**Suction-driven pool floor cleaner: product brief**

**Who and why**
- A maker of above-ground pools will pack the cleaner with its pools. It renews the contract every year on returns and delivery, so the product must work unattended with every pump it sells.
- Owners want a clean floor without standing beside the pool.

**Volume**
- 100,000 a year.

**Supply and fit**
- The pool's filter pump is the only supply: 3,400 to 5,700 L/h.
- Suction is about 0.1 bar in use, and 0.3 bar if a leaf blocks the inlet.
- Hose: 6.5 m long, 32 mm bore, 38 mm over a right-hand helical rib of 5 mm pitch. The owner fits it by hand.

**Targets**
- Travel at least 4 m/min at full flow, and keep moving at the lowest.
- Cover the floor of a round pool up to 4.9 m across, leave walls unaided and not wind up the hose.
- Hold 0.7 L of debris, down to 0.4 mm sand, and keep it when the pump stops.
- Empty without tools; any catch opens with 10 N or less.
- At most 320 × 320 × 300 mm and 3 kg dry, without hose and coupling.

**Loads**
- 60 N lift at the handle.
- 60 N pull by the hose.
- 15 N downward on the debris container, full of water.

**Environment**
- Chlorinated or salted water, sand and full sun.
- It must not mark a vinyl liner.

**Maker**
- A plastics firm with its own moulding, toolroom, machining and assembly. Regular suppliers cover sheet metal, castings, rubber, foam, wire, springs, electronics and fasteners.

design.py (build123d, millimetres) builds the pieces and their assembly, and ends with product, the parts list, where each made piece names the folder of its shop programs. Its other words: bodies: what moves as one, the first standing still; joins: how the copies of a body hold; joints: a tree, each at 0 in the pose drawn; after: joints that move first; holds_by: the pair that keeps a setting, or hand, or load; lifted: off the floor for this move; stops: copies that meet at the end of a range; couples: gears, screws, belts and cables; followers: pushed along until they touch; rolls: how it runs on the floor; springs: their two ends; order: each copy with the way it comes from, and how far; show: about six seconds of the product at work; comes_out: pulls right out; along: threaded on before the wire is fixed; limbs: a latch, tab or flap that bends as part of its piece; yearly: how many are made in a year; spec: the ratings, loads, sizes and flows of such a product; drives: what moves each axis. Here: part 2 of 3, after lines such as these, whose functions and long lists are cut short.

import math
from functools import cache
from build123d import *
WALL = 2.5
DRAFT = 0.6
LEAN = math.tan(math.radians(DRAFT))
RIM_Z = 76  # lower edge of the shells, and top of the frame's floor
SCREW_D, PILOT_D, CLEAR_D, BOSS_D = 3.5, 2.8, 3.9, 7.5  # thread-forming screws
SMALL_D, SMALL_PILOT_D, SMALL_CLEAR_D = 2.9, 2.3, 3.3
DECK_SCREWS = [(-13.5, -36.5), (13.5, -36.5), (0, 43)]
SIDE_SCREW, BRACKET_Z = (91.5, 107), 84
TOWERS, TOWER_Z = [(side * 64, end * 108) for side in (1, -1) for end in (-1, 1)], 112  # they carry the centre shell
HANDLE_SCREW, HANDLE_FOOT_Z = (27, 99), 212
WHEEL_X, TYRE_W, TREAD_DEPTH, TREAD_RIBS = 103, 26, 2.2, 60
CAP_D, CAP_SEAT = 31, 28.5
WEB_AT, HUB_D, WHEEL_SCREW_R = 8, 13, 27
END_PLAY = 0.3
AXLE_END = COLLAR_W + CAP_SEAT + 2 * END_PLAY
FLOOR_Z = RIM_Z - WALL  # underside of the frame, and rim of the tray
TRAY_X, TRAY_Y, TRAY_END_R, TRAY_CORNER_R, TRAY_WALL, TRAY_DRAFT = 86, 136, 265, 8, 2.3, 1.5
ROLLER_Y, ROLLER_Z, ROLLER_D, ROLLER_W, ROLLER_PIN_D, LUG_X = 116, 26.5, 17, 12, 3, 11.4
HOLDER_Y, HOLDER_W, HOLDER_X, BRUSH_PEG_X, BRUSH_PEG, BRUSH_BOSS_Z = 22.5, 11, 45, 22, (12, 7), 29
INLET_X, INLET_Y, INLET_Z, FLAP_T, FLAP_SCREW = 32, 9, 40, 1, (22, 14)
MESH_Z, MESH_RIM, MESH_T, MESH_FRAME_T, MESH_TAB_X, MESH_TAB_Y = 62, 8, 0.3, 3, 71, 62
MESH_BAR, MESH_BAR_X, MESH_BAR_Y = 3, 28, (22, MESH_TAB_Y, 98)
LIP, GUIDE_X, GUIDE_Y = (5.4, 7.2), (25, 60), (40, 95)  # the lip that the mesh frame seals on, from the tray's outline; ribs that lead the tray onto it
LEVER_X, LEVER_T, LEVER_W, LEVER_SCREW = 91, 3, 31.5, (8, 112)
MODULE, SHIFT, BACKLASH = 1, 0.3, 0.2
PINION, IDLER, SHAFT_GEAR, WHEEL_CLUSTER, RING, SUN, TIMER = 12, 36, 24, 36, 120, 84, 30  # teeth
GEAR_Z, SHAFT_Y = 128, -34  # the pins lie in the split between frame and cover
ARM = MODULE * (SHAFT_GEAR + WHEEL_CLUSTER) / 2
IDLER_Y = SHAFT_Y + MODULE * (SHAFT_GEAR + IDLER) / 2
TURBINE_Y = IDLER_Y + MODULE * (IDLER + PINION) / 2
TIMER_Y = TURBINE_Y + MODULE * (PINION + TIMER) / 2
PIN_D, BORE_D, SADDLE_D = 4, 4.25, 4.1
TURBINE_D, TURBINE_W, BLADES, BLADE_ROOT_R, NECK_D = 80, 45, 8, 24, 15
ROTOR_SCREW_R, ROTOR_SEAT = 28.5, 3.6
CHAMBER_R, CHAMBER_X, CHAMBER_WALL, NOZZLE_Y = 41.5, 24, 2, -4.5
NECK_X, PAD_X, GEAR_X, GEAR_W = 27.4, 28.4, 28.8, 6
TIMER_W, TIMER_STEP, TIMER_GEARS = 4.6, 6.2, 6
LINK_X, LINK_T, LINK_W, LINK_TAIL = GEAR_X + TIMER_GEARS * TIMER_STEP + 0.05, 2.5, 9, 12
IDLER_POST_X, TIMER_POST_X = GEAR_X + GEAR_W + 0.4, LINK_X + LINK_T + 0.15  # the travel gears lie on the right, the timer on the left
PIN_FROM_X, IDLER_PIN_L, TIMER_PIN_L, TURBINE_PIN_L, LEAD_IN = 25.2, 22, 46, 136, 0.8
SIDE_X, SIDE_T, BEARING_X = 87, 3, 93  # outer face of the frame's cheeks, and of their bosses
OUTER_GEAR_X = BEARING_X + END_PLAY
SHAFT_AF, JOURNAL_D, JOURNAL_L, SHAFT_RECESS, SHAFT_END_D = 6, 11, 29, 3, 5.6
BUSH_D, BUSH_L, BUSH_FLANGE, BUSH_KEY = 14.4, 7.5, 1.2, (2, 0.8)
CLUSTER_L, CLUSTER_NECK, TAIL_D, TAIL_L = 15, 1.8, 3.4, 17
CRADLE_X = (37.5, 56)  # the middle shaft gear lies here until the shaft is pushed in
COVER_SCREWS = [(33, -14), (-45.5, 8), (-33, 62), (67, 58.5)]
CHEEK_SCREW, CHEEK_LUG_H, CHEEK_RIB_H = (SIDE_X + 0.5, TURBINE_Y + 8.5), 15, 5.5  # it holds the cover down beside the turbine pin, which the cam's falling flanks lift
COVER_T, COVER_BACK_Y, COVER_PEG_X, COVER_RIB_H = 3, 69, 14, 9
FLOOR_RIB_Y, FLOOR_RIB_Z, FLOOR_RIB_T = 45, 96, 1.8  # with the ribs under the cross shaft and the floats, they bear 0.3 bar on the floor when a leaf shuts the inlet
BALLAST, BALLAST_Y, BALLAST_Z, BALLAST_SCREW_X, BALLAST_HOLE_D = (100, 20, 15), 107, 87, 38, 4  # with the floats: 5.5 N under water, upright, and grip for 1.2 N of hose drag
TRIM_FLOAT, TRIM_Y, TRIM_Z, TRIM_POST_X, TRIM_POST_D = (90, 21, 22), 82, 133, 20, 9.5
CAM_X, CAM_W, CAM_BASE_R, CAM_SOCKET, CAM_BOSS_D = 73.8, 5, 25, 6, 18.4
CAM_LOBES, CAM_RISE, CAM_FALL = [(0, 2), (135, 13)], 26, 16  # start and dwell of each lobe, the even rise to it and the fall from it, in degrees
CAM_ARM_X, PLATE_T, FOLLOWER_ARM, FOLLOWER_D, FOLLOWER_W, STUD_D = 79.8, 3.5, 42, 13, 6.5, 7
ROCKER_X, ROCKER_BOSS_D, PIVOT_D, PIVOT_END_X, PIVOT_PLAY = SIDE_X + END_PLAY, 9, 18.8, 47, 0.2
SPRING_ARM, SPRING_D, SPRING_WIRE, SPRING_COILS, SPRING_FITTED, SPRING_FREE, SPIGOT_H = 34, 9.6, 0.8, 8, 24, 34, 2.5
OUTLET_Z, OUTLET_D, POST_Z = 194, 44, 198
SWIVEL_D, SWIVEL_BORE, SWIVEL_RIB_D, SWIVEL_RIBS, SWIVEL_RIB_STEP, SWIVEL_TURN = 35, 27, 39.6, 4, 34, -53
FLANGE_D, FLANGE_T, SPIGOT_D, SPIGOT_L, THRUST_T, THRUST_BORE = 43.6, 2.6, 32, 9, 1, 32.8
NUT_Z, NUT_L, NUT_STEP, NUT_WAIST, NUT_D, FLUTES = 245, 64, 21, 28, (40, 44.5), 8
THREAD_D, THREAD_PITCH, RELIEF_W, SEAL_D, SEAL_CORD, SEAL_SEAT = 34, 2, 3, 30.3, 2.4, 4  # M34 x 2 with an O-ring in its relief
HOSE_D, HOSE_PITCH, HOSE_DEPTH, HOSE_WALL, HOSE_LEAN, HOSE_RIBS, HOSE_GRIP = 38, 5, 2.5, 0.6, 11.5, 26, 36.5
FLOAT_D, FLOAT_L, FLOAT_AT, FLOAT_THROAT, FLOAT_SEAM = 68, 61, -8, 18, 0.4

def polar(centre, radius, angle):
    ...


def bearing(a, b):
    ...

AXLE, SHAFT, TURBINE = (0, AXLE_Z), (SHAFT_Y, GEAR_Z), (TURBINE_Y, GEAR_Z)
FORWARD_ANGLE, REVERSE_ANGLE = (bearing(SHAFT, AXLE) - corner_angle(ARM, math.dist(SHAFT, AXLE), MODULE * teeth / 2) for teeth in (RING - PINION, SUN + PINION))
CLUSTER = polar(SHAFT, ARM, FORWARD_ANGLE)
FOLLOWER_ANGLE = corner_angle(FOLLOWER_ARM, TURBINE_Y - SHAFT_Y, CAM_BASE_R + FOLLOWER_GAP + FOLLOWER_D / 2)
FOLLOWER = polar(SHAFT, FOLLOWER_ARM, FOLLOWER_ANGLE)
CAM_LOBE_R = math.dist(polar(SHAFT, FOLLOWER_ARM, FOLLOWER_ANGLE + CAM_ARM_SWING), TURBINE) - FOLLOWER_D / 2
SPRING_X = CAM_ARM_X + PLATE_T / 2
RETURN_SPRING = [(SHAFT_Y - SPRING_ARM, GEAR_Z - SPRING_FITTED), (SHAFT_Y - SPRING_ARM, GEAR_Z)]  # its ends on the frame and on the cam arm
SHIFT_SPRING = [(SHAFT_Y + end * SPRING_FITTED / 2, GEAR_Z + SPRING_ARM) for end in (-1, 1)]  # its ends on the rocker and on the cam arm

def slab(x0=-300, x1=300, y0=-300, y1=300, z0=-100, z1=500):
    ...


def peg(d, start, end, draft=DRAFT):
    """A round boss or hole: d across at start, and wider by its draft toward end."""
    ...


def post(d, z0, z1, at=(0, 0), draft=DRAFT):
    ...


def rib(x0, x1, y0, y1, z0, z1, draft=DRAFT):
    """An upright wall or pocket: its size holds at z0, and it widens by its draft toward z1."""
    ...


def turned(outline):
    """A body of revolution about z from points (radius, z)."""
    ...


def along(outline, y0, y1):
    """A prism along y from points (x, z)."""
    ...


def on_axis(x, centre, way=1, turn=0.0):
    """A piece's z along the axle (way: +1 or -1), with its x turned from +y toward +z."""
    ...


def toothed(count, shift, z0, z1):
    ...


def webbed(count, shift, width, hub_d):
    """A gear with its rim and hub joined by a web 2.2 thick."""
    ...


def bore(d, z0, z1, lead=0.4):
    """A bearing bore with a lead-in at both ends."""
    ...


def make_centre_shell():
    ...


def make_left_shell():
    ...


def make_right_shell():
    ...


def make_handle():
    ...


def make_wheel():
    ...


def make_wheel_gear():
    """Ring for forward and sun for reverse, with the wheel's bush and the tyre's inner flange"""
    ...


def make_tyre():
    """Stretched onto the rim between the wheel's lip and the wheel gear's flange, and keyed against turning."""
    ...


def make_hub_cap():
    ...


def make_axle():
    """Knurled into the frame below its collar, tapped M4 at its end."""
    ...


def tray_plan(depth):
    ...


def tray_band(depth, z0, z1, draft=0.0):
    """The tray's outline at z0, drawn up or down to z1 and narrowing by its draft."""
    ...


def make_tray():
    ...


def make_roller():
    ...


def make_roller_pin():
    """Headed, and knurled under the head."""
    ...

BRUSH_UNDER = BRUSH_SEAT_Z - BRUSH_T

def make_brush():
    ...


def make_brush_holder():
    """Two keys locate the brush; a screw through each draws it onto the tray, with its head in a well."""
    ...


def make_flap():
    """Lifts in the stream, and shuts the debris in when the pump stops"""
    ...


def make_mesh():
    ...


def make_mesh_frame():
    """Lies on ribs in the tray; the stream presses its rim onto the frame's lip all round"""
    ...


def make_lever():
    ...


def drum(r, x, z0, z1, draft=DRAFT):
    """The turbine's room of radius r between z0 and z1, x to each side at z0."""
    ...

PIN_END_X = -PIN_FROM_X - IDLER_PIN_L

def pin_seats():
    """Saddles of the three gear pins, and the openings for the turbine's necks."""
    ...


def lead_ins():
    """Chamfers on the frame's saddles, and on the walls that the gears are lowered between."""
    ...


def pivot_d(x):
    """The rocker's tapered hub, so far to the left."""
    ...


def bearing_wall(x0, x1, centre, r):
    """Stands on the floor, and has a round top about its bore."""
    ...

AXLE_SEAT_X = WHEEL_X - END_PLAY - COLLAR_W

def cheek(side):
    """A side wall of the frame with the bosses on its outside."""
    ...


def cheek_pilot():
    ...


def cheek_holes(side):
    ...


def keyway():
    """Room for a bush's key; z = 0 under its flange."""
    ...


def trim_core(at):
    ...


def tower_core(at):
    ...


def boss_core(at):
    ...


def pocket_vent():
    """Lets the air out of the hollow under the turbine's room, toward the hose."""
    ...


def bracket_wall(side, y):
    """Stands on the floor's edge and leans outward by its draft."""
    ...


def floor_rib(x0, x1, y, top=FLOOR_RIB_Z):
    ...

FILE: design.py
def under_floor():
    """The lip that the mesh frame seals on, with wedges outside it that lead the tray in from 3 mm off, and ribs that back the mesh frame's bars."""
    seat, shank = MESH_Z + MESH_FRAME_T + 0.1, FLOOR_Z - 3
    blades = [rib(-100, 100, k * y - 0.7, k * y + 0.7, seat, FLOOR_Z) for y in GUIDE_Y for k in (-1, 1)] + [rib(k * x - 0.7, k * x + 0.7, -150, 150, seat, FLOOR_Z) for x in GUIDE_X for k in (-1, 1)]
    with BuildPart() as ribs:
        loft([tray_plan(depth).moved(Location((0, 0, z))) for depth, z in ((LIP[0] + 0.3, seat + 0.1), (TRAY_WALL + 0.35, shank), (TRAY_WALL + 0.25, FLOOR_Z))], ruled=True)
        add(blades[0].fuse(*blades[1:]), mode=Mode.INTERSECT)
        add(tray_band(LIP[0], FLOOR_Z, seat, 1))
        add(tray_band(LIP[1] - 0.15, seat, FLOOR_Z, 1), mode=Mode.SUBTRACT)
    return [ribs.part] + [rib(k * MESH_BAR_X - 0.7, k * MESH_BAR_X + 0.7, end * (MESH_BAR_Y[0] - MESH_BAR), end * 117, seat + 0.2, FLOOR_Z) for k in (-2, -1, 1, 2) for end in (-1, 1)]


def make_frame():
    front, outer, inner = TURBINE_Y - CHAMBER_R, CHAMBER_X + CHAMBER_WALL, SIDE_X - 1.5
    with BuildPart() as frame:
        add(tray_band(TRAY_X - SIDE_X, FLOOR_Z, RIM_Z))
        add(under_floor())
        add((tray_band(1.9, RIM_Z, RIM_Z + 4, 3) - tray_band(3.5, RIM_Z + 4, RIM_Z, 3)) & slab(-70, 70))  # ribs inside the centre shell
        upright = [cheek(-1), cheek(1), rib(-outer, outer, front - CHAMBER_WALL, COVER_BACK_Y, GEAR_Z, RIM_Z)]
        holes = []
        for side, y in ((-1, IDLER_Y), (1, TIMER_Y)):
            upright.append(rib(side * CHAMBER_X, side * (PAD_X - 0.2), y - 3.4, y + 3.4, GEAR_Z, RIM_Z))
        upright.append(rib(-IDLER_POST_X - 0.2, -IDLER_POST_X - 2.4, IDLER_Y - 6, TURBINE_Y + 6, GEAR_Z, RIM_Z))
        upright.append(rib(TIMER_POST_X + 0.2, TIMER_POST_X + 2.4, TIMER_Y - 6.5, COVER_BACK_Y, GEAR_Z, RIM_Z))  # its tail backs the cover behind the screw
        upright += [rib(LINK_X + 0.3, TIMER_POST_X + 1, TIMER_Y + y - 0.6, TIMER_Y + y + 0.6, GEAR_Z - LINK_W / 2 - 0.1, RIM_Z) for y in (-5.5, LINK_TAIL - 2)]  # the timer link lies on these
        upright += [floor_rib(-inner, -IDLER_POST_X - 1, COVER_SCREWS[1][1], 104), floor_rib(outer - 1, inner, 0, FLOOR_RIB_Z - 2), floor_rib(-inner, inner, SHAFT_Y, 104)]
        upright += [floor_rib(side * (outer - 1), side * inner, FLOOR_RIB_Y) for side in (-1, 1)] + [floor_rib(-inner, inner, end * TRIM_Y) for end in (-1, 1)]
        upright.append(bearing_wall(PIVOT_END_X + 0.3, PIVOT_END_X + 2.6, SHAFT, PIVOT_D / 2 + 2.6))
        tail = TAIL_L - BEARING_X  # a second seat for the right pinion's pin
        upright += [bearing_wall(tail - 2.6, tail - 0.1, CLUSTER, 5.5), floor_rib(-inner, tail - 1, CLUSTER[0])]
        upright += [rib(-x - 0.7, -x + 0.7, SHAFT_Y - 7, SHAFT_Y + 7, GEAR_Z - 2, RIM_Z) for x in CRADLE_X]
        holes.append(peg(JOURNAL_D + 1, (-CRADLE_X[0] + 2, *SHAFT), (-CRADLE_X[1] - 2, *SHAFT), 0))
        upright += [rib(x, tie, y - 0.7, y + 0.7, GEAR_Z, RIM_Z) for (x, y), tie in zip(COVER_SCREWS, (outer - 1, -IDLER_POST_X - 1, 1 - outer))]
        for at in COVER_SCREWS:
            upright.append(post(BOSS_D, GEAR_Z, RIM_Z, at))
            holes += [post(PILOT_D - 0.3, GEAR_Z - 15, GEAR_Z, at), boss_core(at)]
        for at in TOWERS:
            upright.append(post(11, TOWER_Z, RIM_Z, at, 1))
            holes += [tower_core(at), post(CLEAR_D, TOWER_Z - WALL, TOWER_Z, at, 0)]
        y, seat = RETURN_SPRING[0]
        for half, top, foot in ((SPRING_D / 2, seat, RIM_Z), (SPRING_D / 2 - SPRING_WIRE - 0.4, seat + SPIGOT_H, seat)):
            upright += [rib(SPRING_X - half, SPRING_X + half, y - 0.7, y + 0.7, top, foot), rib(SPRING_X - 0.7, SPRING_X + 0.7, y - half, y + half, top, foot)]
        for end in (-1, 1):
            for side in (-1, 1):
                at = (side * TRIM_POST_X, end * TRIM_Y)
                upright.append(turned([(0, RIM_Z), (7, RIM_Z), (6.4, TRIM_Z), (TRIM_POST_D / 2 + 0.15, TRIM_Z), (TRIM_POST_D / 2, TRIM_Z + 15), (TRIM_POST_D / 2 - 0.8, TRIM_Z + 16), (0, TRIM_Z + 16)]).moved(Location(at)))
                holes.append(trim_core(at))
                at = (side * BALLAST_SCREW_X, end * BALLAST_Y)
                upright.append(post(BOSS_D, BALLAST_Z, RIM_Z, at))
                holes.append(post(PILOT_D - 0.2, RIM_Z - 0.5, BALLAST_Z, at))
                x, y = side * SIDE_SCREW[0], end * SIDE_SCREW[1]  # brackets with a socket for the side shell's boss
                upright += [bracket_wall(side, y), post(BOSS_D + 3.4, BRACKET_Z + 1.5, BRACKET_Z - WALL, (x, y)), slab(*sorted((side * (SIDE_X - 1), x)), y - 5.2, y + 5.2, BRACKET_Z - WALL, BRACKET_Z)]
                holes += [post(BOSS_D + 0.3, BRACKET_Z, BRACKET_Z + 1.5, (x, y), 8), post(CLEAR_D, BRACKET_Z - WALL, BRACKET_Z, (x, y), 0)]
        add(upright)
        add(drum(CHAMBER_R, CHAMBER_X, GEAR_Z, RIM_Z, -DRAFT), mode=Mode.SUBTRACT)
        add(rib(-CHAMBER_X, CHAMBER_X, front - 0.1, NOZZLE_Y + 0.6, GEAR_Z, FLOOR_Z, -DRAFT), mode=Mode.SUBTRACT)
        add(rib(-CHAMBER_X, CHAMBER_X, NOZZLE_Y + 2.6, COVER_BACK_Y - 2, GEAR_Z - WALL, FLOOR_Z) - drum(CHAMBER_R + 2.2, 30, GEAR_Z, RIM_Z), mode=Mode.SUBTRACT)
        holes += [pocket_vent(), cheek_pilot()]
        holes += [post(3.2, GEAR_Z - 2, GEAR_Z, (side * COVER_PEG_X, COVER_BACK_Y - 4.5), 8) for side in (-1, 1)]
        for tool in holes + pin_seats() + lead_ins() + cheek_holes(-1) + cheek_holes(1):
            add(tool, mode=Mode.SUBTRACT)
    return frame.part


def front_post(at):
    """Ends above the cross shaft."""
    return post(BOSS_D, POST_Z, POST_Z - 16, at)


def post_web(at):
    """The rib from the outlet to one of the shell's posts."""
    reach = math.hypot(*at)
    web = rib(OUTLET_D / 2 - 1, reach, -0.8, 0.8, OUTLET_Z - 3, GEAR_Z)
    if at[1] < 0:
        web &= along([(0, GEAR_Z), (26, GEAR_Z), (reach - 5, POST_Z - 16), (reach, POST_Z - 16), (reach, POST_Z), (0, POST_Z)], -5, 5)
    return web.rotate(Axis.Z, bearing((0, 0), at))


def make_turbine_cover():
    outer, top, right, left = CHAMBER_X + CHAMBER_WALL + 0.2, GEAR_Z + COVER_T, -IDLER_POST_X - 0.1, TIMER_POST_X + 0.1
    end, cheek_x, flange_y = PIN_END_X - 3, (SIDE_X - SIDE_T, SIDE_X + 6.5), TIMER_Y + 17
    with BuildPart() as cover:
        add(drum(CHAMBER_R + 2.2, outer, GEAR_Z, 180, -DRAFT))
        add(post(OUTLET_D, OUTLET_Z, GEAR_Z))
        arms = [(end, right, IDLER_Y - 6, TURBINE_Y + 17), (end, 1 - outer, TURBINE_Y + 10, TURBINE_Y + 17), (-38, cheek_x[1], flange_y, COVER_BACK_Y), (outer - 1, 38, -19, -9),
                (left - 6.5, left + 1, TIMER_Y + LINK_TAIL + 1, flange_y + 1), (left, left + 4.4, TIMER_Y - 4.5, COVER_BACK_Y), (*cheek_x, TURBINE_Y - 5, COVER_BACK_Y)]
        add([rib(*arm, top, GEAR_Z, 1) for arm in arms])
        add([rib(-37.6, cheek_x[1] - 0.4, COVER_BACK_Y - 2, COVER_BACK_Y - 0.3, top + COVER_RIB_H, top), rib(outer - 2, left - 7, flange_y + 0.3, flange_y + 2, top + COVER_RIB_H, top)])  # they carry the handle's pull to the screws
        add([rib(x1 - 2.1, x1 - 0.4, y0 + 0.3, COVER_BACK_Y - 0.3, top + h, top) for (_, x1, y0, _), h in zip(arms[-2:], (COVER_RIB_H, CHEEK_RIB_H))])  # they hold both pins down against the cam's load
        caps = [(IDLER_Y, end, right), (TURBINE_Y, end, right), (TIMER_Y, left, left + 4.4), (TURBINE_Y, *cheek_x), (IDLER_Y, -PAD_X, 1 - outer), (TIMER_Y, outer - 1, PAD_X)]
        add([peg(PIN_D + 4, (x0 - 1, y, GEAR_Z), (x1 + 1, y, GEAR_Z), 0) & rib(x0 + 0.2, x1 - 0.2, y - 6, y + 6, top + 2, GEAR_Z, 1) for y, x0, x1 in caps])
        for at in DECK_SCREWS:
            add([front_post(at) if at[1] < 0 else post(BOSS_D, POST_Z, 150, at), post_web(at)])
        add([post(2.9, GEAR_Z - 1.7, GEAR_Z, (side * COVER_PEG_X, COVER_BACK_Y - 4.5), 8) for side in (-1, 1)])
        add(drum(CHAMBER_R, CHAMBER_X, GEAR_Z, 180, -DRAFT), mode=Mode.SUBTRACT)
        add(post(OUTLET_D - 4.6, OUTLET_Z - WALL, GEAR_Z), mode=Mode.SUBTRACT)
        add(bore(SPIGOT_D + 0.6, OUTLET_Z - WALL, OUTLET_Z, 0.5), mode=Mode.SUBTRACT)
        add([post(PILOT_D - 0.3, POST_Z - (14 if at[1] < 0 else 30), POST_Z, at) for at in DECK_SCREWS], mode=Mode.SUBTRACT)
        add([post(CLEAR_D, GEAR_Z, top, at, 0) for at in [*COVER_SCREWS, CHEEK_SCREW]], mode=Mode.SUBTRACT)
        for seat in pin_seats():
            add(seat, mode=Mode.SUBTRACT)
    return cover.part


def make_ballast():
    with BuildPart() as bar:
        Box(*BALLAST, align=(Align.CENTER, Align.CENTER, Align.MIN))
        with GridLocations(2 * BALLAST_SCREW_X, 0, 2, 1):
            Cylinder(BALLAST_HOLE_D / 2, 40, mode=Mode.SUBTRACT)
    return bar.part


def make_trim_float():
    with BuildPart() as block:
        with BuildSketch():
            RectangleRounded(*TRIM_FLOAT[:2], 4)
        extrude(amount=TRIM_FLOAT[2], taper=1.5)
        fillet(block.edges().group_by(Axis.Z)[-1], 2)
        add([post(TRIM_POST_D - 0.8, TRIM_FLOAT[2], 0, (side * TRIM_POST_X, 0), 1) for side in (-1, 1)], mode=Mode.SUBTRACT)
    return block.part


# ================================================================ Turbine and gears: the axis is z
ROTOR_WELLS, ROTOR_POSTS = ([polar((0, 0), ROTOR_SCREW_R, first + 180 * k) for k in range(2)] for first in (45, 135))


def make_turbine_half():
    """Two of these are screwed together face to face. The vanes stop short of the middle, so that the water passes through the rotor."""
    half, end, thrust = TURBINE_W / 2, GEAR_X + GEAR_W - 0.1, CHAMBER_X - 0.4
    with BuildPart() as rotor:
        add(turned([(5.2, half - 2), (TURBINE_D / 2, half - 2), (TURBINE_D / 2, half), (10.5, half), (10, thrust), (NECK_D / 2 + 0.1, thrust), (NECK_D / 2, NECK_X), (0, NECK_X), (0, NECK_X - 2), (5, NECK_X - 2)]))
        blade = rib(BLADE_ROOT_R, TURBINE_D / 2 - 0.3, -0.7, 0.7, 0, half - 2)
        with PolarLocations(0, BLADES):
            add(blade)
        add(toothed(PINION, SHIFT, NECK_X, end))
        add(bore(BORE_D, NECK_X - 2, end), mode=Mode.SUBTRACT)
        for at in ROTOR_WELLS:  # a well for the screw's head, and a socket for the other half's post
            add(post(9, 0, half - 2, at))
            add([post(6.1, ROTOR_SEAT, half, at), post(SMALL_CLEAR_D, 0, ROTOR_SEAT, at, 0), post(5.3, 0, 1.6, at, 0)], mode=Mode.SUBTRACT)
        for at in ROTOR_POSTS:
            add([post(6.4, 0, half - 2, at), post(5.1, -1.6, 0, at, 0)])
            add([post(SMALL_PILOT_D - 0.1, 8, -1.6, at), post(3, 10, half, at)], mode=Mode.SUBTRACT)
    return rotor.part


def make_idler():
    with BuildPart() as gear:
        add(webbed(IDLER, -SHIFT, GEAR_W, 9))
        add(bore(BORE_D, 0, GEAR_W), mode=Mode.SUBTRACT)
    return gear.part


def make_shaft_gear():
    """Its hub is the cross shaft's journal; the recess takes the end screw."""
    end = GEAR_W + JOURNAL_L
    with BuildPart() as gear:
        add(toothed(SHAFT_GEAR, SHIFT, 0, GEAR_W))
        add(turned([(0, GEAR_W), (JOURNAL_D / 2 + 0.1, GEAR_W), (JOURNAL_D / 2 - 0.16, end - 0.4), (JOURNAL_D / 2 - 0.5, end), (0, end)]))
        add(turned([(0, 0), (3.9, 0), (3.8, SHAFT_RECESS), (0, SHAFT_RECESS)]), mode=Mode.SUBTRACT)
        add(turned([(6.2, 0), (8.8, 0), (8.6, GEAR_W - 2.2), (6.4, GEAR_W - 2.2)]), mode=Mode.SUBTRACT)
        for z, more in ((SHAFT_RECESS, 0.1), (end, 0.7)):
            with BuildSketch(Plane.XY.offset(z)):
                RegularPolygon((SHAFT_AF + more) / 2, 6, major_radius=False)
        loft(ruled=True, mode=Mode.SUBTRACT)
        add([peg(SHAFT_AF, (0, 0, SHAFT_RECESS + 1.4), (0, 0, SHAFT_RECESS - 0.01), 20), peg(SHAFT_AF, (0, 0, end - 1.8), (0, 0, end), 30)], mode=Mode.SUBTRACT)  # lead-ins
    return gear.part


STACK_X = OUTER_GEAR_X + GEAR_W - SHAFT_RECESS + END_PLAY  # the end screws' washers bear on the steel and leave the gears their play
SHAFT_L = 2 * STACK_X
JOURNAL_END_X = OUTER_GEAR_X - JOURNAL_L
DRIVE_GEAR_X = JOURNAL_END_X - JOURNAL_L - GEAR_W
SPACER_D, SPACER_WALL, SPACER_L = 10, 1.2, DRIVE_GEAR_X + JOURNAL_END_X


def make_cross_shaft():
    with BuildPart() as shaft:
        with BuildSketch():
            RegularPolygon(SHAFT_AF / 2, 6, major_radius=False)
        extrude(amount=SHAFT_L / 2, both=True)
        r, half = SHAFT_END_D / 2, SHAFT_L / 2
        add(turned([(0, -half), (r, -half), (r + 1, 1 - half), (r + 1, half - 1), (r, half), (0, half)]), mode=Mode.INTERSECT)  # chamfers
        for end in (-1, 1):  # tapped M3
            add(turned([(r, end * (SHAFT_L / 2 - deep)) for r, deep in ((0, 0), (1.5, 0), (1.5, 9), (1.25, 9), (1.25, 11.5), (0, 12.2))]), mode=Mode.SUBTRACT)
    return shaft.part


def make_bush():
    """Keyed in the right cheek and in the rocker; its flange takes the shaft gear's thrust."""
    r = BUSH_D / 2
    with BuildPart() as bush:
        add(turned([(0, -BUSH_L), (r - 0.4, -BUSH_L), (r - 0.08, 0.8 - BUSH_L), (r, 0), (r + 1.6, 0), (r + 1.6, BUSH_FLANGE), (0, BUSH_FLANGE)]))
        add(rib(r - 1, r + BUSH_KEY[1], -BUSH_KEY[0] / 2, BUSH_KEY[0] / 2, -3, 0))
        inside = JOURNAL_D / 2 + 0.25  # tapers as the journal does
        add(turned([(0, -BUSH_L), (inside - 0.09, -BUSH_L), (inside, BUSH_FLANGE - 0.4), (inside + 0.4, BUSH_FLANGE), (0, BUSH_FLANGE)]), mode=Mode.SUBTRACT)
    return bush.part


def make_spacer():
    with BuildPart() as tube:
        with BuildSketch():
            Circle(SPACER_D / 2)
            Circle(SPACER_D / 2 - SPACER_WALL, mode=Mode.SUBTRACT)
        extrude(amount=SPACER_L)
    return tube.part


def make_wheel_pinion():
    with BuildPart() as gear:
        add(webbed(WHEEL_CLUSTER, -SHIFT, GEAR_W, NECK_D))
        add(post(NECK_D - 0.1, GEAR_W + CLUSTER_NECK, GEAR_W))
        add(toothed(PINION, SHIFT, GEAR_W + CLUSTER_NECK, CLUSTER_L))
        add(turned([(4, 0), (5.7, 0), (5.4, GEAR_W - 0.4), (4.2, GEAR_W - 0.4)]), mode=Mode.SUBTRACT)
        add(bore(BORE_D, 0, CLUSTER_L), mode=Mode.SUBTRACT)
    return gear.part


PIN_JOURNAL = CLUSTER_L + 2 * END_PLAY
CLUSTER_PIN_L = PIN_JOURNAL + TAIL_L
PINION_PIN = [(0, -CLUSTER_PIN_L), (TAIL_D / 2 - 0.4, -CLUSTER_PIN_L), (TAIL_D / 2, 0.6 - CLUSTER_PIN_L), (TAIL_D / 2, -PIN_JOURNAL), (PIN_D / 2, -PIN_JOURNAL), (PIN_D / 2, 0), (3.4, 0), (3.4, 0.8), (3.1, 1.1), (0, 1.1)]  # radius, z


def make_pinion_pin():
    """Headed; its knurled tail is pressed in up to the shoulder, which sets the pinion's end play."""
    with BuildPart() as pin:
        add(turned(PINION_PIN))
    return pin.part


TIMER_L = 2 * TIMER_STEP - 0.25


def make_timer_gear():
    with BuildPart() as gear:
        add(toothed(TIMER, -SHIFT, 0, TIMER_W))
        add(toothed(PINION, SHIFT, TIMER_W, TIMER_L))
        add(turned([(4.3, 0), (11.4, 0), (11.1, TIMER_W - 2), (4.6, TIMER_W - 2)]), mode=Mode.SUBTRACT)
        add(bore(BORE_D, 0, TIMER_L), mode=Mode.SUBTRACT)
    return gear.part


SOCKET_X = GEAR_X + (TIMER_GEARS - 1) * TIMER_STEP + TIMER_L  # the last timer pinion is the cam's spline


def make_timer_link():
    """Pressed on the timer pin and loose round the cam's boss, it holds both pins together while the gears are stacked and lowered into the frame."""
    reach = TIMER_Y - TURBINE_Y
    with BuildPart() as link:
        with BuildSketch():
            Circle(CAM_BOSS_D / 2 + 2.6)
            RectangleRounded(reach + LINK_TAIL, LINK_W, 1.5, align=(Align.MIN, Align.CENTER))
        extrude(amount=LINK_T)
        add([bore(CAM_BOSS_D + 0.5, 0, LINK_T), bore(PIN_D - 0.06, 0, LINK_T, 0.2).moved(Location((reach, 0, 0)))], mode=Mode.SUBTRACT)
    return link.part


@cache
def cam_outline():
    """Two unequal lobes, unevenly spaced, so that the path never closes: runs of 2 and 1.1 m between turns of about 195 and 270 degrees.
    With all play taken up, they hold the pinion at full depth in the sun for 13 and 24 degrees of the cam."""
    with BuildSketch() as outline:
        Circle(CAM_BASE_R)
        for start, dwell in CAM_LOBES:
            with BuildLine():
                top = CenterArc((0, 0), CAM_LOBE_R, start, dwell)
                rise = ThreePointArc(polar((0, 0), CAM_BASE_R, start - CAM_RISE), polar((0, 0), (CAM_BASE_R + CAM_LOBE_R) / 2, start - CAM_RISE / 2), top @ 0)
                Polyline(top @ 1, polar((0, 0), CAM_BASE_R, start + dwell + CAM_FALL), (0, 0), rise @ 0)
            make_face()
        fillet([v for v in outline.vertices() if math.hypot(v.X, v.Y) > CAM_BASE_R + 1], 1)
    return outline.sketch.face()


def make_cam():
    floor, end = SOCKET_X - CAM_X, SIDE_X - SIDE_T - 0.4 - CAM_X
    with BuildPart() as cam:
        extrude(cam_outline(), CAM_W, dir=(0, 0, 1), taper=DRAFT)
        with BuildSketch(Plane.XY.offset(CAM_W)):
            add(cam_outline())
            offset(amount=-WALL)
        extrude(amount=2.2 - CAM_W, mode=Mode.SUBTRACT)
        add([post(CAM_BOSS_D, floor - CAM_SOCKET, 0), post(8.6, end, 1)])
        add(toothed(PINION, SHIFT - 0.03, floor - CAM_SOCKET, floor), mode=Mode.SUBTRACT)
        add(bore(BORE_D, floor, end), mode=Mode.SUBTRACT)
    return cam.part


# Rocker and cam arm lie about the cross shaft: their x is the product's y, and their z points outward.
SEAT_U, SEAT_T, SEAT_W, SPIGOT_W = SPRING_FITTED / 2, 3.5, SPRING_D + 1.4, SPRING_D - 2 * SPRING_WIRE - 1.2
ROCKER_SEAT_Z = CAM_ARM_X - ROCKER_X


def spigot_window():
    """The opening in the rocker's plate through which the mould reaches the spring's spigot."""
    return rib(-SEAT_U, 0, SPRING_ARM - SPIGOT_W / 2 - 0.3, SPRING_ARM + SPIGOT_W / 2 + 0.3, ROCKER_SEAT_Z + PLATE_T - 0.5, PLATE_T, 3)


def make_rocker():
    """Carries the left pinion from the ring to the sun. Its long hub swings in two walls of the frame, and the cross shaft runs through it."""
    pinion, seat = polar((0, 0), ARM, FORWARD_ANGLE), (-SEAT_U - SEAT_T / 2, SPRING_ARM)
    face, boss, end, tail = (x - ROCKER_X for x in (BEARING_X - BUSH_FLANGE, BEARING_X, PIVOT_END_X, BEARING_X - TAIL_L))
    with BuildPart() as rocker:
        with BuildSketch():
            Circle(PIVOT_D / 2 + 2.6)
            for tip, width in ((pinion, 13), (seat, SEAT_W + 2)):
                SlotCenterPoint((tip[0] / 2, tip[1] / 2), tip, width)
        extrude(amount=PLATE_T, taper=DRAFT)
        tip = pivot_d(PIVOT_END_X) / 2
        add(turned([(0, end), (tip - 0.5, end), (tip, end + 0.5), (PIVOT_D / 2, 0), (PIVOT_D / 2, face), (0, face)]))
        add([post(ROCKER_BOSS_D, 0, tail, pinion, -DRAFT), post(ROCKER_BOSS_D, boss, 0, pinion)])
        add(rib(-SEAT_U - SEAT_T + 0.05, -SEAT_U - 0.05, SPRING_ARM - SEAT_W / 2, SPRING_ARM + SEAT_W / 2, ROCKER_SEAT_Z, 0))  # the shift spring's seat
        with BuildSketch(Plane.XY.offset(ROCKER_SEAT_Z)):
            with Locations((-SEAT_U, SPRING_ARM)):
                RectangleRounded(2 * SPIGOT_H, SPIGOT_W, 1.5)
        extrude(amount=PLATE_T - 0.5)
        add(spigot_window(), mode=Mode.SUBTRACT)
        r = BUSH_D / 2 + 0.1
        add(turned([(0, end), (r - LEAN * (face - end), end), (r, face - 0.4), (r + 0.4, face), (0, face)]), mode=Mode.SUBTRACT)
        add([keyway().moved(Location((0, 0, face), (0, 0, -90))), post(TAIL_D - 0.04, tail, boss, pinion, 0)], mode=Mode.SUBTRACT)
    return rocker.part


def make_cam_arm():
    """Swings on the rocker's hub. Its fork holds the shift spring against the rocker's seat: the spring presses the pinion into the sun, the fork's front horn brings it back."""
    follower, stud, end = polar((0, 0), FOLLOWER_ARM, FOLLOWER_ANGLE), -FOLLOWER_W - 2 * END_PLAY, PIVOT_END_X + 3.1 - CAM_ARM_X
    horn, top, floor = -SEAT_U - SEAT_T, SPRING_ARM + SEAT_W / 2, SPRING_ARM - SEAT_W / 2 - 2.5
    with BuildPart() as arm:
        with BuildSketch():
            Circle(PIVOT_D / 2 + 3.4)
            SlotCenterPoint((follower[0] / 2, follower[1] / 2), follower, 10)
            Polygon((0, 0), follower, (SEAT_U + 6, top), (SEAT_U, top), (SEAT_U, floor), (horn, floor), (horn, top), (horn - 6, top), (-SPRING_ARM - SEAT_W / 2, 7), (-SPRING_ARM - SEAT_W / 2, 0), align=None)
            with Locations((-SPRING_ARM, 0)):
                RectangleRounded(SPIGOT_W, 2 * SPIGOT_H, 1.5)
            with Locations((SEAT_U, SPRING_ARM)):
                RectangleRounded(2 * SPIGOT_H, SPIGOT_W, 1.5)
        extrude(amount=PLATE_T, taper=DRAFT)
        add([post(PIVOT_D + 3.8, end, 0), post(STUD_D - 0.1, stud, 0, follower)])
        inner, outer = ((pivot_d(CAM_ARM_X + z) + PIVOT_PLAY) / 2 for z in (end, PLATE_T))
        add(turned([(0, end), (inner, end), (outer, PLATE_T - 0.6), (outer + 0.6, PLATE_T), (0, PLATE_T)]), mode=Mode.SUBTRACT)
        add(post(PILOT_D, stud, PLATE_T, follower, 0), mode=Mode.SUBTRACT)
    return arm.part


def make_follower():
    with BuildPart() as roller:
        add(post(FOLLOWER_D, 0, FOLLOWER_W, draft=-DRAFT))
        add(bore(STUD_D + 0.35, 0, FOLLOWER_W), mode=Mode.SUBTRACT)
    return roller.part


def make_spring():
    with BuildPart() as spring:
        with BuildSketch():
            Circle(SPRING_D / 2)
            Circle(SPRING_D / 2 - SPRING_WIRE, mode=Mode.SUBTRACT)
        extrude(amount=SPRING_FITTED)
    return spring.part


# ================================================================ Swivel and hose
SWIVEL_Z = OUTLET_Z + THRUST_T
SHOULDER = NUT_Z - SWIVEL_Z
NUT_FLOOR, THREAD_LEAD = NUT_STEP - 1, 1.6
SWIVEL_TOP = SHOULDER + NUT_FLOOR


def make_thrust_washer():
    with BuildPart() as washer:
        with BuildSketch():
            Circle(FLANGE_D / 2)
            Circle(THRUST_BORE / 2, mode=Mode.SUBTRACT)
        extrude(amount=THRUST_T)
    return washer.part

def make_swivel():
    """Turns in the cover's outlet."""
    r, inside, thread = SWIVEL_D / 2, SWIVEL_BORE / 2, THREAD_D / 2
    with BuildPart() as swivel:
        add(turned([(inside + 0.8, -SPIGOT_L), (SPIGOT_D / 2 - 0.5, -SPIGOT_L), (SPIGOT_D / 2 - 0.1, 0.8 - SPIGOT_L), (SPIGOT_D / 2, 0), (FLANGE_D / 2, 0), (FLANGE_D / 2, FLANGE_T), (r + 0.4, FLANGE_T), (r - 0.1, SHOULDER),
                    (SEAL_D / 2, SHOULDER), (SEAL_D / 2, SHOULDER + RELIEF_W), (thread, SHOULDER + RELIEF_W), (thread, SWIVEL_TOP - THREAD_LEAD), (thread - THREAD_LEAD, SWIVEL_TOP), (inside, SWIVEL_TOP)]))
        tip = SWIVEL_RIB_D / 2
        grip = rib(r - 1, tip + 1, -0.9, 0.9, SHOULDER, FLANGE_T) & turned([(0, 0), (tip + 0.1, 0), (tip - 0.4, SHOULDER - 8), (tip - 1, SHOULDER - 4), (r - 0.3, SHOULDER - 0.5), (0, SHOULDER - 0.5)])
        add([grip.rotate(Axis.Z, group + SWIVEL_RIB_STEP * (k - (SWIVEL_RIBS - 1) / 2)) for group in (0, 180) for k in range(SWIVEL_RIBS)])
    return swivel.part


def make_retainer():
    """Lies between the cover's posts and the shell, over the swivel's flange"""
    skirt = OUTLET_D / 2 + 0.2
    with BuildPart() as ring:
        with BuildSketch():
            Circle(skirt + 2.2)
            for at in DECK_SCREWS:
                SlotCenterPoint((at[0] / 2, at[1] / 2), at, 11)
                way = bearing((0, 0), at)  # the ears widen toward the ring, to bear a pull on the hose
                Polygon(polar((0, 0), skirt + 2, way - 55), polar(at, 5.3, way - 70), polar(at, 5.3, way + 70), polar((0, 0), skirt + 2, way + 55), align=None)
            Circle(SWIVEL_RIB_D / 2 + 0.5, mode=Mode.SUBTRACT)
            with Locations(*DECK_SCREWS):
                Circle(CLEAR_D / 2, mode=Mode.SUBTRACT)
        extrude(amount=WALL)
        drop = OUTLET_Z - 2 - POST_Z
        add(turned([(skirt, 0), (skirt + 2.2, 0), (skirt + 2, drop), (skirt + 0.5, drop), (skirt + 0.1, drop + 0.6)]))
    return ring.part


HOSE_SEAT, HOSE_MOUTH, HOSE_BORE = NUT_L - HOSE_GRIP, NUT_L - 1.5, HOSE_D - 2 * HOSE_DEPTH  # seven turns of the hose's rib
NUT_BORE, NUT_RELIEF_D, NUT_RELIEF = THREAD_D - 2.2, THREAD_D + 0.4, (NUT_FLOOR - 4.3, NUT_FLOOR - 0.3)


def make_hose_nut():
    """Screws onto the swivel below and onto the hose's rib above, which wedges in the thread's run-out."""
    low, high, seal, hose = NUT_D[0] / 2, NUT_D[1] / 2, SEAL_D / 2 + 0.83 * SEAL_CORD, HOSE_D / 2
    with BuildPart() as nut:
        add(turned([(0, 0), (low - 0.1, 0), (low + 0.2, NUT_FLOOR), (low + 0.8, NUT_STEP), (high, NUT_WAIST), (high - 0.35, NUT_L - 1), (high - 0.9, NUT_L), (0, NUT_L)]))
        add(turned([(0, 0), (seal + 0.45, 0), (seal + 0.03, 0.7), (seal - 0.01, SEAL_SEAT), (THREAD_D / 2, SEAL_SEAT), (THREAD_D / 2, NUT_RELIEF[0]), (NUT_RELIEF_D / 2, NUT_RELIEF[0]), (NUT_RELIEF_D / 2, NUT_RELIEF[1]),
                    (NUT_BORE / 2, NUT_RELIEF[1]), (NUT_BORE / 2, NUT_FLOOR), (SWIVEL_BORE / 2, NUT_FLOOR), (SWIVEL_BORE / 2, NUT_FLOOR + 2), (HOSE_BORE / 2 - 0.1, NUT_FLOOR + 2), (HOSE_BORE / 2, HOSE_SEAT), (hose, HOSE_SEAT),
                    (hose, HOSE_MOUTH), (hose + 0.15, HOSE_MOUTH), (hose + 0.8, NUT_L), (0, NUT_L)]), mode=Mode.SUBTRACT)
        for r, w in ((high - 1.5, 7.5), (high + 0.5, 11.5)):  # the flutes deepen by 1 degree toward the top
            with BuildSketch(Plane((r, 0, NUT_L), x_dir=(0, 1, 0), z_dir=(1, 0, math.tan(math.radians(1))))):
                SlotOverall(2 * (NUT_L - NUT_WAIST - 2) + w - 7.5, w, rotation=90)
        flute = loft(ruled=True, mode=Mode.PRIVATE)
        with PolarLocations(0, FLUTES, 180 / FLUTES):
            add(flute, mode=Mode.SUBTRACT)
    return nut.part


HOSE_BEND_Z = NUT_Z + NUT_L + 3
HOSE_FREE = Location((0, 0, HOSE_BEND_Z), (-HOSE_LEAN, 0, 0))


def make_hose():
    r, start = HOSE_D / 2, 5
    end = start + HOSE_RIBS * HOSE_PITCH
    round_r = (HOSE_PITCH * math.cos(math.radians(30)) - HOSE_DEPTH) / 2  # flanks at 60 degrees, as in the nut
    zigzag = [(r - HOSE_DEPTH - round_r if k % 2 else r + round_r, start + (k - 2) * HOSE_PITCH / 2) for k in range(2 * HOSE_RIBS + 5)]
    planes = [Plane.XY.offset(NUT_Z + HOSE_SEAT), Plane.XY.offset(HOSE_BEND_Z - 3), Plane(HOSE_FREE).offset(start)]
    with BuildSketch(Plane.XZ) as waves:
        Polygon((0, zigzag[0][1]), *zigzag, (0, zigzag[-1][1]), align=None)
        fillet([v for v in waves.vertices() if start - 3 < v.Y < end + 3], round_r)
        with Locations((0, start)):
            Rectangle(HOSE_D, end - start, align=Align.MIN, mode=Mode.INTERSECT)
    with BuildPart() as hose:
        add(Solid.make_loft([Wire.make_circle(r, plane) for plane in planes], ruled=True))
        add(Solid.revolve(waves.sketch.face(), 360, Axis.Z).moved(HOSE_FREE))
        add(Solid.make_loft([Wire.make_circle(r - HOSE_DEPTH - HOSE_WALL, plane) for plane in planes + [Plane(HOSE_FREE).offset(end)]], ruled=True), mode=Mode.SUBTRACT)
    return hose.part


def float_section(proud):
    r, grip, mouth = FLOAT_D / 2, HOSE_D / 2 - 0.4, NUT_D[1] / 2 + 0.6
    skin = [(mouth + 1, 0), (r - 5.5, 3.2), (r - 1.7, 12.5), (r, FLOAT_L / 2), (r - 1.9, FLOAT_L - 12.5), (r - 6.2, FLOAT_L - 3), (mouth - 0.5, FLOAT_L)]
    with BuildSketch(Plane.XZ) as section:
        with BuildLine():
            side = Spline([(x + proud, z) for x, z in skin])
            Polyline(side @ 1, (grip + 0.3, FLOAT_L), (grip - 0.2, FLOAT_THROAT), (mouth - 0.3, 11), (mouth, 0), side @ 0)
        make_face()
    return section.sketch


def make_float():
    """A barrel with the seam of its mould down both sides."""
    with BuildPart() as barrel:
        revolve(float_section(0), Axis.Z)
        for turn in (-0.6, 179.4):
            revolve(float_section(FLOAT_SEAM).rotate(Axis.Z, turn), Axis.Z, 1.2)
    return barrel.part


# ================================================================ Standard parts
def pan_screw(d, length, head_d, head_h, point):
    r = head_d / 2
    with BuildPart() as screw:
        add(turned([(0, -length), (d / 2 - point / 2, -length), (d / 2, point - length), (d / 2, 0), (r, 0), (r, 0.55 * head_h), (0.68 * r, head_h), (0, head_h)]))
        with BuildSketch(Plane.XY.offset(head_h)):
            Rectangle(1.1 * r, 0.25 * r)
            Rectangle(0.25 * r, 1.1 * r)
        extrude(amount=-0.6 * head_h, mode=Mode.SUBTRACT)
    return screw.part


def make_tapping_screw(d, length):
    return pan_screw(d, length, 1.89 * d, 0.83 * d, 0.8 * d)


def make_machine_screw(d, length):
    return pan_screw(d, length, *{3: (5.6, 2.4), 4: (8, 3.1)}[d], 0.12 * d)


def make_washer(inside, outside, thick):
    with BuildPart() as washer:
        with BuildSketch():
            Circle(outside / 2)
            Circle(inside / 2, mode=Mode.SUBTRACT)
        extrude(amount=thick)
    return washer.part


def make_pin(d, length):
    with BuildPart() as pin:
        Cylinder(d / 2, length, align=(Align.CENTER, Align.CENTER, Align.MIN))
        chamfer(pin.edges().filter_by(GeomType.CIRCLE), d / 10)
    return pin.part


def make_turbine_pin():
    return make_pin(PIN_D, TURBINE_PIN_L)


def make_timer_pin():
    return make_pin(PIN_D, TIMER_PIN_L)


def make_o_ring():
    with BuildPart() as ring:
        Torus((SEAL_D + SEAL_CORD) / 2, SEAL_CORD / 2)
    return ring.part


# ================================================================ Assembly
def meshed(turn, count, other, toward):
    """The turn of a gear that meshes with one that stands at turn; toward: the way from that one to it."""
    return toward + 180 - (180 - (toward - turn) * count) / other


IDLER_TURN = meshed(0, PINION, IDLER, 180)
SHAFT_TURN = meshed(IDLER_TURN, IDLER, SHAFT_GEAR, 180)
CLUSTER_TURN = meshed(SHAFT_TURN, SHAFT_GEAR, WHEEL_CLUSTER, FORWARD_ANGLE)
WHEEL_TURN = (bearing(AXLE, CLUSTER) - (bearing(AXLE, CLUSTER) - CLUSTER_TURN) * PINION / RING) % (360 / RING) - 360 / RING
TIMER_AXES = [TURBINE if k % 2 else (TIMER_Y, GEAR_Z) for k in range(TIMER_GEARS)]
TIMER_TURNS = [meshed(0, PINION, TIMER, 0)]
for k in range(1, TIMER_GEARS):
    TIMER_TURNS.append(meshed(TIMER_TURNS[-1], PINION, TIMER, 180 * (k % 2)))
CAM_TURN = TIMER_TURNS[-1] % (360 / PINION) + 7 * 360 / PINION
SIDES = (1, -1)  # left, right
PINION_HEAD_X = OUTER_GEAR_X + CLUSTER_L + END_PLAY
STUD_X = CAM_ARM_X - FOLLOWER_W - 2 * END_PLAY
CAP_X = WHEEL_X + CAP_SEAT + END_PLAY

if __name__ == "__main__":
    wheel, wheel_gear, tyre, hub_cap, axle = make_wheel(), make_wheel_gear(), make_tyre(), make_hub_cap(), make_axle()
    roller, brush, holder, lever, ballast, trim_float = make_roller(), make_brush(), make_brush_holder(), make_lever(), make_ballast(), make_trim_float()
    turbine_half, shaft_gear, wheel_pinion, pinion_pin, timer_gear, bush, spring = make_turbine_half(), make_shaft_gear(), make_wheel_pinion(), make_pinion_pin(), make_timer_gear(), make_bush(), make_spring()
    screw_13, screw_16, screw_25, small_screw = make_tapping_screw(SCREW_D, 13), make_tapping_screw(SCREW_D, 16), make_tapping_screw(SCREW_D, 25), make_tapping_screw(SMALL_D, 9.5)
    hub_screw, shaft_screw, washer_4, washer_3, roller_pin = make_machine_screw(4, 10), make_machine_screw(3, 8), make_washer(4.3, 9, 0.8), make_washer(3.2, 7, 0.5), make_roller_pin()
    wheel_places = [on_axis(s * WHEEL_X, AXLE, s, WHEEL_TURN) for s in SIDES]
    ends, upward = [Rot(0, 0, 180), Rot(0, 0, 0)], Rot(180, 0, 0)
    assembly = Compound(children=[
        Location() * make_frame(),  # Frame-1
        Location() * make_turbine_cover(),  # Turbine cover-1
        Location() * make_centre_shell(),  # Centre shell-1
        Location() * make_left_shell(),  # Left shell-1
        Location() * make_right_shell(),  # Right shell-1
        Location() * make_handle(),  # Handle-1
        Location() * make_tray(),  # Tray-1
        Pos(0, 0, MESH_Z) * make_mesh_frame(),  # Mesh frame-1
        Pos(0, 0, MESH_Z) * make_mesh(),  # Mesh-1
        Location() * make_flap(),  # Flap-1
        *[end * brush for end in ends],  # Brush
        *[end * holder for end in ends],  # Brush holder
        *[end * lever for end in ends[::-1]],  # Lever
        *[on_axis(0, (end * ROLLER_Y, ROLLER_Z)) * roller for end in (-1, 1)],  # Roller
        *[on_axis(LUG_X, (end * ROLLER_Y, ROLLER_Z)) * roller_pin for end in (-1, 1)],  # Roller pin
        *[Pos(0, end * BALLAST_Y, BALLAST_Z) * ballast for end in (-1, 1)],  # Ballast
        *[Pos(0, end * TRIM_Y, TRIM_Z) * trim_float for end in (-1, 1)],  # Trim float
        *[place * wheel for place in wheel_places],  # Wheel
        *[place * wheel_gear for place in wheel_places],  # Wheel gear
        *[place * tyre for place in wheel_places],  # Tyre
        *[on_axis(s * AXLE_SEAT_X, AXLE, s) * axle for s in SIDES],  # Axle
        *[on_axis(s * CAP_X, AXLE, s) * hub_cap for s in SIDES],  # Hub cap
        *[on_axis(s * (CAP_X + 2.2), AXLE, s) * washer_4 for s in SIDES],  # Washer M4
        *[on_axis(s * (CAP_X + 3), AXLE, s, 30) * hub_screw for s in SIDES],  # Hub screw
        *[on_axis(0, TURBINE, s) * turbine_half for s in SIDES],  # Turbine half
        on_axis(PIN_END_X, TURBINE) * make_turbine_pin(),  # Turbine pin-1
        on_axis(-GEAR_X, (IDLER_Y, GEAR_Z), -1, IDLER_TURN) * make_idler(),  # Idler-1
        on_axis(PIN_END_X, (IDLER_Y, GEAR_Z)) * make_pin(PIN_D, IDLER_PIN_L),  # Idler pin-1
        *[on_axis(s * (BEARING_X - BUSH_FLANGE), SHAFT, s, -90) * bush for s in SIDES],  # Bush
        on_axis(0, SHAFT, 1, SHAFT_TURN) * make_cross_shaft(),  # Cross shaft-1
        *[on_axis(s * (OUTER_GEAR_X + GEAR_W), SHAFT, -s, SHAFT_TURN) * shaft_gear for s in SIDES],  # Shaft gear
        on_axis(-DRIVE_GEAR_X, SHAFT, -1, SHAFT_TURN) * shaft_gear,  # Shaft gear-3
        on_axis(-DRIVE_GEAR_X, SHAFT) * make_spacer(),  # Spacer-1
        *[on_axis(s * STACK_X, SHAFT, s) * washer_3 for s in SIDES],  # Washer M3
        *[on_axis(s * (STACK_X + 0.5), SHAFT, s) * shaft_screw for s in SIDES],  # Shaft screw
        *[on_axis(s * OUTER_GEAR_X, CLUSTER, s, CLUSTER_TURN) * wheel_pinion for s in SIDES],  # Wheel pinion
        *[on_axis(s * PINION_HEAD_X, CLUSTER, s) * pinion_pin for s in SIDES],  # Pinion pin
        *[on_axis(GEAR_X + k * TIMER_STEP, TIMER_AXES[k], 1, TIMER_TURNS[k]) * timer_gear for k in range(TIMER_GEARS)],  # Timer gear
        on_axis(PIN_FROM_X, (TIMER_Y, GEAR_Z)) * make_timer_pin(),  # Timer pin-1
        on_axis(LINK_X, TURBINE) * make_timer_link(),  # Timer link-1
        on_axis(CAM_X, TURBINE, 1, CAM_TURN) * make_cam(),  # Cam-1
        on_axis(ROCKER_X, SHAFT) * make_rocker(),  # Rocker-1
        on_axis(CAM_ARM_X, SHAFT) * make_cam_arm(),  # Cam arm-1
        on_axis(STUD_X + END_PLAY, FOLLOWER) * make_follower(),  # Follower-1
        on_axis(STUD_X, FOLLOWER, -1) * washer_4,  # Washer M4-3
        on_axis(STUD_X - 0.8, FOLLOWER, -1) * make_tapping_screw(SCREW_D, 9.5),  # Follower screw-1
        Pos(SPRING_X, *RETURN_SPRING[0]) * spring,  # Spring-1
        Pos(SPRING_X, *SHIFT_SPRING[0]) * Rot(-90, 0, 0) * spring,  # Spring-2
        Pos(0, 0, OUTLET_Z) * make_thrust_washer(),  # Thrust washer-1
        Pos(0, 0, SWIVEL_Z) * Rot(0, 0, SWIVEL_TURN) * make_swivel(),  # Swivel-1
        Pos(0, 0, POST_Z) * make_retainer(),  # Retainer-1
        Pos(0, 0, NUT_Z + RELIEF_W / 2) * make_o_ring(),  # O-ring-1
        Pos(0, 0, NUT_Z) * Rot(0, 0, SWIVEL_TURN - 180 / FLUTES) * make_hose_nut(),  # Hose nut-1
        Location() * make_hose(),  # Hose-1
        HOSE_FREE * Pos(0, 0, FLOAT_AT) * make_float(),  # Float-1
        *[Pos(*at, GEAR_Z + COVER_T) * screw_13 for at in COVER_SCREWS],  # Screw 13
        *[Pos(s * SIDE_SCREW[0], end * SIDE_SCREW[1], BRACKET_Z - WALL) * upward * screw_13 for s in SIDES for end in (-1, 1)],  # Screw 13
        *[Pos(s * HANDLE_SCREW[0], HANDLE_SCREW[1], HANDLE_FOOT_Z - WALL) * upward * screw_13 for s in SIDES],  # Screw 13
        *[place * Pos(*polar((0, 0), WHEEL_SCREW_R, 120 * k), WEB_AT) * upward * screw_13 for place in wheel_places for k in range(3)],  # Screw 13
        *[Pos(*at, TOWER_Z - WALL) * upward * screw_13 for at in TOWERS],  # Screw 13
        Pos(*CHEEK_SCREW, GEAR_Z + COVER_T) * screw_13,  # Screw 13-21
        *[Pos(*at, POST_Z + 2 * WALL) * screw_16 for at in DECK_SCREWS],  # Deck screw
        *[Pos(s * BALLAST_SCREW_X, end * BALLAST_Y, BALLAST_Z + BALLAST[2]) * screw_25 for end in (-1, 1) for s in SIDES],  # Ballast screw
        *[on_axis(s * (LEVER_X + LEVER_T), (end * LEVER_SCREW[0], LEVER_SCREW[1]), s) * small_screw for s in SIDES for end in (-1, 1)],  # Small screw
        *[Pos(s * FLAP_SCREW[0], FLAP_SCREW[1], INLET_Z + FLAP_T) * small_screw for s in SIDES],  # Small screw
        *[on_axis(0, TURBINE, s) * Pos(*at, ROTOR_SEAT) * small_screw for s in SIDES for at in ROTOR_WELLS],  # Small screw
        *[Pos(s * BRUSH_PEG_X, end * HOLDER_Y, BRUSH_UNDER) * upward * small_screw for end in (-1, 1) for s in SIDES],  # Small screw
    ])


def copies(piece, *numbers):
    return [f"{piece}-{n}" for n in numbers]


def made(name, material, finish, **more):
    return {name: {"folder": name.lower().replace(" ", "_"), "material": material, "finish": finish, **more}}


def stainless(name, standard):
    return {name: {"bought": standard, "material": "stainless steel 316", "finish": STEEL}}


def thread(male, d, pitch, z0, z1):
    return {"male": male, "d": d, "pitch": pitch, "from": [0, 0, z0], "to": [0, 0, z1]}


def hinge(name, x, centre, on="frame", **more):
    return {"name": name, "type": "hinge", "on": on, "moves": name, "at": [x, *centre], "axis": [1, 0, 0], **more}


def gears(follows, drive, ratio, follower, driver):
    return {"follows": follows, "drive": drive, "ratio": ratio, "between": [follower, driver]}


def put(names, way=None, travel=None, **more):
    return {"put": [names] if isinstance(names, str) else names, **({"from": way, "travel": travel} if way else {}), **more}


SHELL, GREY, WHITE, BLACK, STEEL, POM = "#dfdfdb plastic", "#4c4d4f plastic", "#f2f2f0 plastic", "#1d1d1e plastic", "stainless steel", "acetal (POM)"
LEFT, RIGHT, UP, DOWN, FRONT = [1, 0, 0], [-1, 0, 0], [0, 0, 1], [0, 0, -1], [0, -1, 0]
TIMERS = [f"timer {k + 1}" for k in range(TIMER_GEARS - 1)] + ["cam"]


def rolled_in(y, count):
    """A gear rolls down the front of its mate, which lies at y, into mesh."""
    return {"at": [0, y - MODULE * count / 2, GEAR_Z + 6], "axis": RIGHT, "angle": 25}


def wheel_steps(k, out):
    inward = [-v for v in out]
    return [
        {"group": f"wheel {k}", "steps": [put(f"Wheel-{k}"), put(f"Tyre-{k}", inward, 35), put(f"Wheel gear-{k}", inward, 35), put(copies("Screw 13", *range(8 + 3 * k, 11 + 3 * k)), inward, 25)]},
        put(f"@wheel {k}", out, 40), put(f"Hub cap-{k}", out, 15), put(f"Washer M4-{k}", out, 15), put(f"Hub screw-{k}", out, 20),
    ]


product = {
    "name": "Suction-driven pool floor cleaner",
    "yearly": 100000,
    "pieces": {
        **made("Frame", "ABS", GREY), **made("Turbine cover", "ABS", GREY), **made("Retainer", POM, BLACK),
        **made("Centre shell", "ASA", SHELL), **made("Left shell", "ASA", SHELL), **made("Right shell", "ASA", SHELL), **made("Handle", "ASA", SHELL),
        **made("Tray", "ASA", GREY), **made("Mesh frame", "PP", WHITE), **made("Flap", "rubber EPDM", "black rubber"),
        **made("Brush", "TPE", "#3a3b3d plastic"), **made("Brush holder", "PP", GREY), **made("Lever", POM, GREY), **made("Roller", POM, WHITE),
        **made("Ballast", "stainless steel 316", STEEL), **made("Trim float", "foam", "#ece8d8 plastic"),
        **made("Wheel", "ASA", SHELL), **made("Wheel gear", POM, "#303133 plastic"), **made("Tyre", "TPE", BLACK), **made("Hub cap", "ASA", SHELL),
        **made("Axle", "stainless steel 316", STEEL, threads=[thread(False, 4, 0.7, AXLE_END, AXLE_END - 10)]),
        **made("Turbine half", POM, WHITE), **made("Turbine pin", "stainless steel 316", STEEL), **made("Idler", POM, WHITE),
        **made("Cross shaft", "stainless steel 316", STEEL), **made("Shaft gear", POM, WHITE), **made("Spacer", "PVC", BLACK), **made("Bush", "HDPE", BLACK),
        **made("Wheel pinion", POM, WHITE), **made("Pinion pin", "stainless steel 316", STEEL), **made("Timer gear", POM, WHITE),
        **made("Timer link", "ABS", GREY), **made("Cam", POM, WHITE), **made("Rocker", "PBT-GF30", BLACK), **made("Cam arm", "PBT-GF30", BLACK),
        **made("Follower", POM, WHITE), **made("Spring", "stainless steel 304", STEEL),
        **made("Thrust washer", "PET", WHITE), **made("Roller pin", "stainless steel 316", STEEL), **made("Timer pin", "stainless steel 316", STEEL),
        **made("Swivel", POM, "#10aab4 plastic", threads=[thread(True, THREAD_D, THREAD_PITCH, SWIVEL_TOP, SHOULDER + RELIEF_W)]),
        **made("Hose nut", "ASA", WHITE, threads=[thread(False, THREAD_D, THREAD_PITCH, SEAL_SEAT, NUT_RELIEF[0]), thread(False, HOSE_D, HOSE_PITCH, HOSE_MOUTH, HOSE_SEAT)]),
        **made("Float", "foam", "#c9c9c6 plastic"),
        "Hose": {"bought": "spiral-wound pool hose, 32 mm bore, 38 mm over its rib", "material": "HDPE", "finish": "#8e9094 plastic", "grams": 35, "threads": [thread(True, HOSE_D, HOSE_PITCH, NUT_Z + HOSE_SEAT, NUT_Z + NUT_L)]},
        "Mesh": {"bought": "polyester filter mesh, 0.3 mm opening, cut to outline", "material": "fabric", "finish": "#e8e8e4 plastic", "grams": 5},
        "O-ring": {"bought": f"ORING {SEAL_D}x{SEAL_CORD}", "material": "rubber EPDM"},
        **stainless("Idler pin", f"ISO2338 {PIN_D}x{IDLER_PIN_L}"),
        **stainless("Hub screw", "ISO7045 M4x10"), **stainless("Shaft screw", "ISO7045 M3x8"),
        **stainless("Washer M3", "ISO7089 M3"), **stainless("Washer M4", "ISO7089 M4"),
        **stainless("Screw 13", "TAPPING 3.5x13"), **stainless("Deck screw", "TAPPING 3.5x16"), **stainless("Ballast screw", "TAPPING 3.5x25"),
        **stainless("Follower screw", "TAPPING 3.5x9.5"), **stainless("Small screw", "TAPPING 2.9x9.5"),
    },
    "bodies": {
        "frame": ["Frame-1"],
        "left wheel": ["Wheel-1", "Wheel gear-1", "Tyre-1", *copies("Screw 13", 11, 12, 13)],
        "right wheel": ["Wheel-2", "Wheel gear-2", "Tyre-2", *copies("Screw 13", 14, 15, 16)],
        "turbine": [*copies("Turbine half", 1, 2), *copies("Small screw", 7, 8, 9, 10)],
        "idler": ["Idler-1"],
        "cross shaft": ["Cross shaft-1", *copies("Shaft gear", 1, 2, 3), "Spacer-1", *copies("Washer M3", 1, 2), *copies("Shaft screw", 1, 2)],
        "left pinion": ["Wheel pinion-1"],
        "right pinion": ["Wheel pinion-2"],
        **{name: [f"Timer gear-{k + 1}"] for k, name in enumerate(TIMERS[:-1])},
        "cam": [f"Timer gear-{TIMER_GEARS}", "Cam-1"],
        "cam arm": ["Cam arm-1", "Washer M4-3", "Follower screw-1"],
        "steering shift": ["Rocker-1", "Pinion pin-1", "Bush-1"],
        "follower": ["Follower-1"],
        "tray": ["Tray-1", "Mesh frame-1", "Mesh-1", "Flap-1", *copies("Small screw", 5, 6, 11, 12, 13, 14), *copies("Brush", 1, 2), *copies("Brush holder", 1, 2), *copies("Roller pin", 1, 2)],
        "front roller": ["Roller-1"],
        "rear roller": ["Roller-2"],
        "swivel": ["Swivel-1", "O-ring-1", "Hose nut-1", "Hose-1", "Float-1"],
    },
    "joins": [
        ["Axle-1", "Frame-1", "press"], ["Axle-2", "Frame-1", "press"], ["Pinion pin-1", "Rocker-1", "press"], ["Pinion pin-2", "Frame-1", "press"], ["Timer pin-1", "Timer link-1", "press"],
        ["Cam-1", f"Timer gear-{TIMER_GEARS}", "press"],  # a spline, shut in by the cheek
        ["Roller pin-1", "Tray-1", "press"], ["Roller pin-2", "Tray-1", "press"],
        ["Trim float-1", "Frame-1", "press"], ["Trim float-2", "Frame-1", "press"], ["Float-1", "Hose-1", "press"],
        ["Mesh frame-1", "Mesh-1", "overmould"], ["Mesh frame-1", "Tray-1", "rests"],
    ],
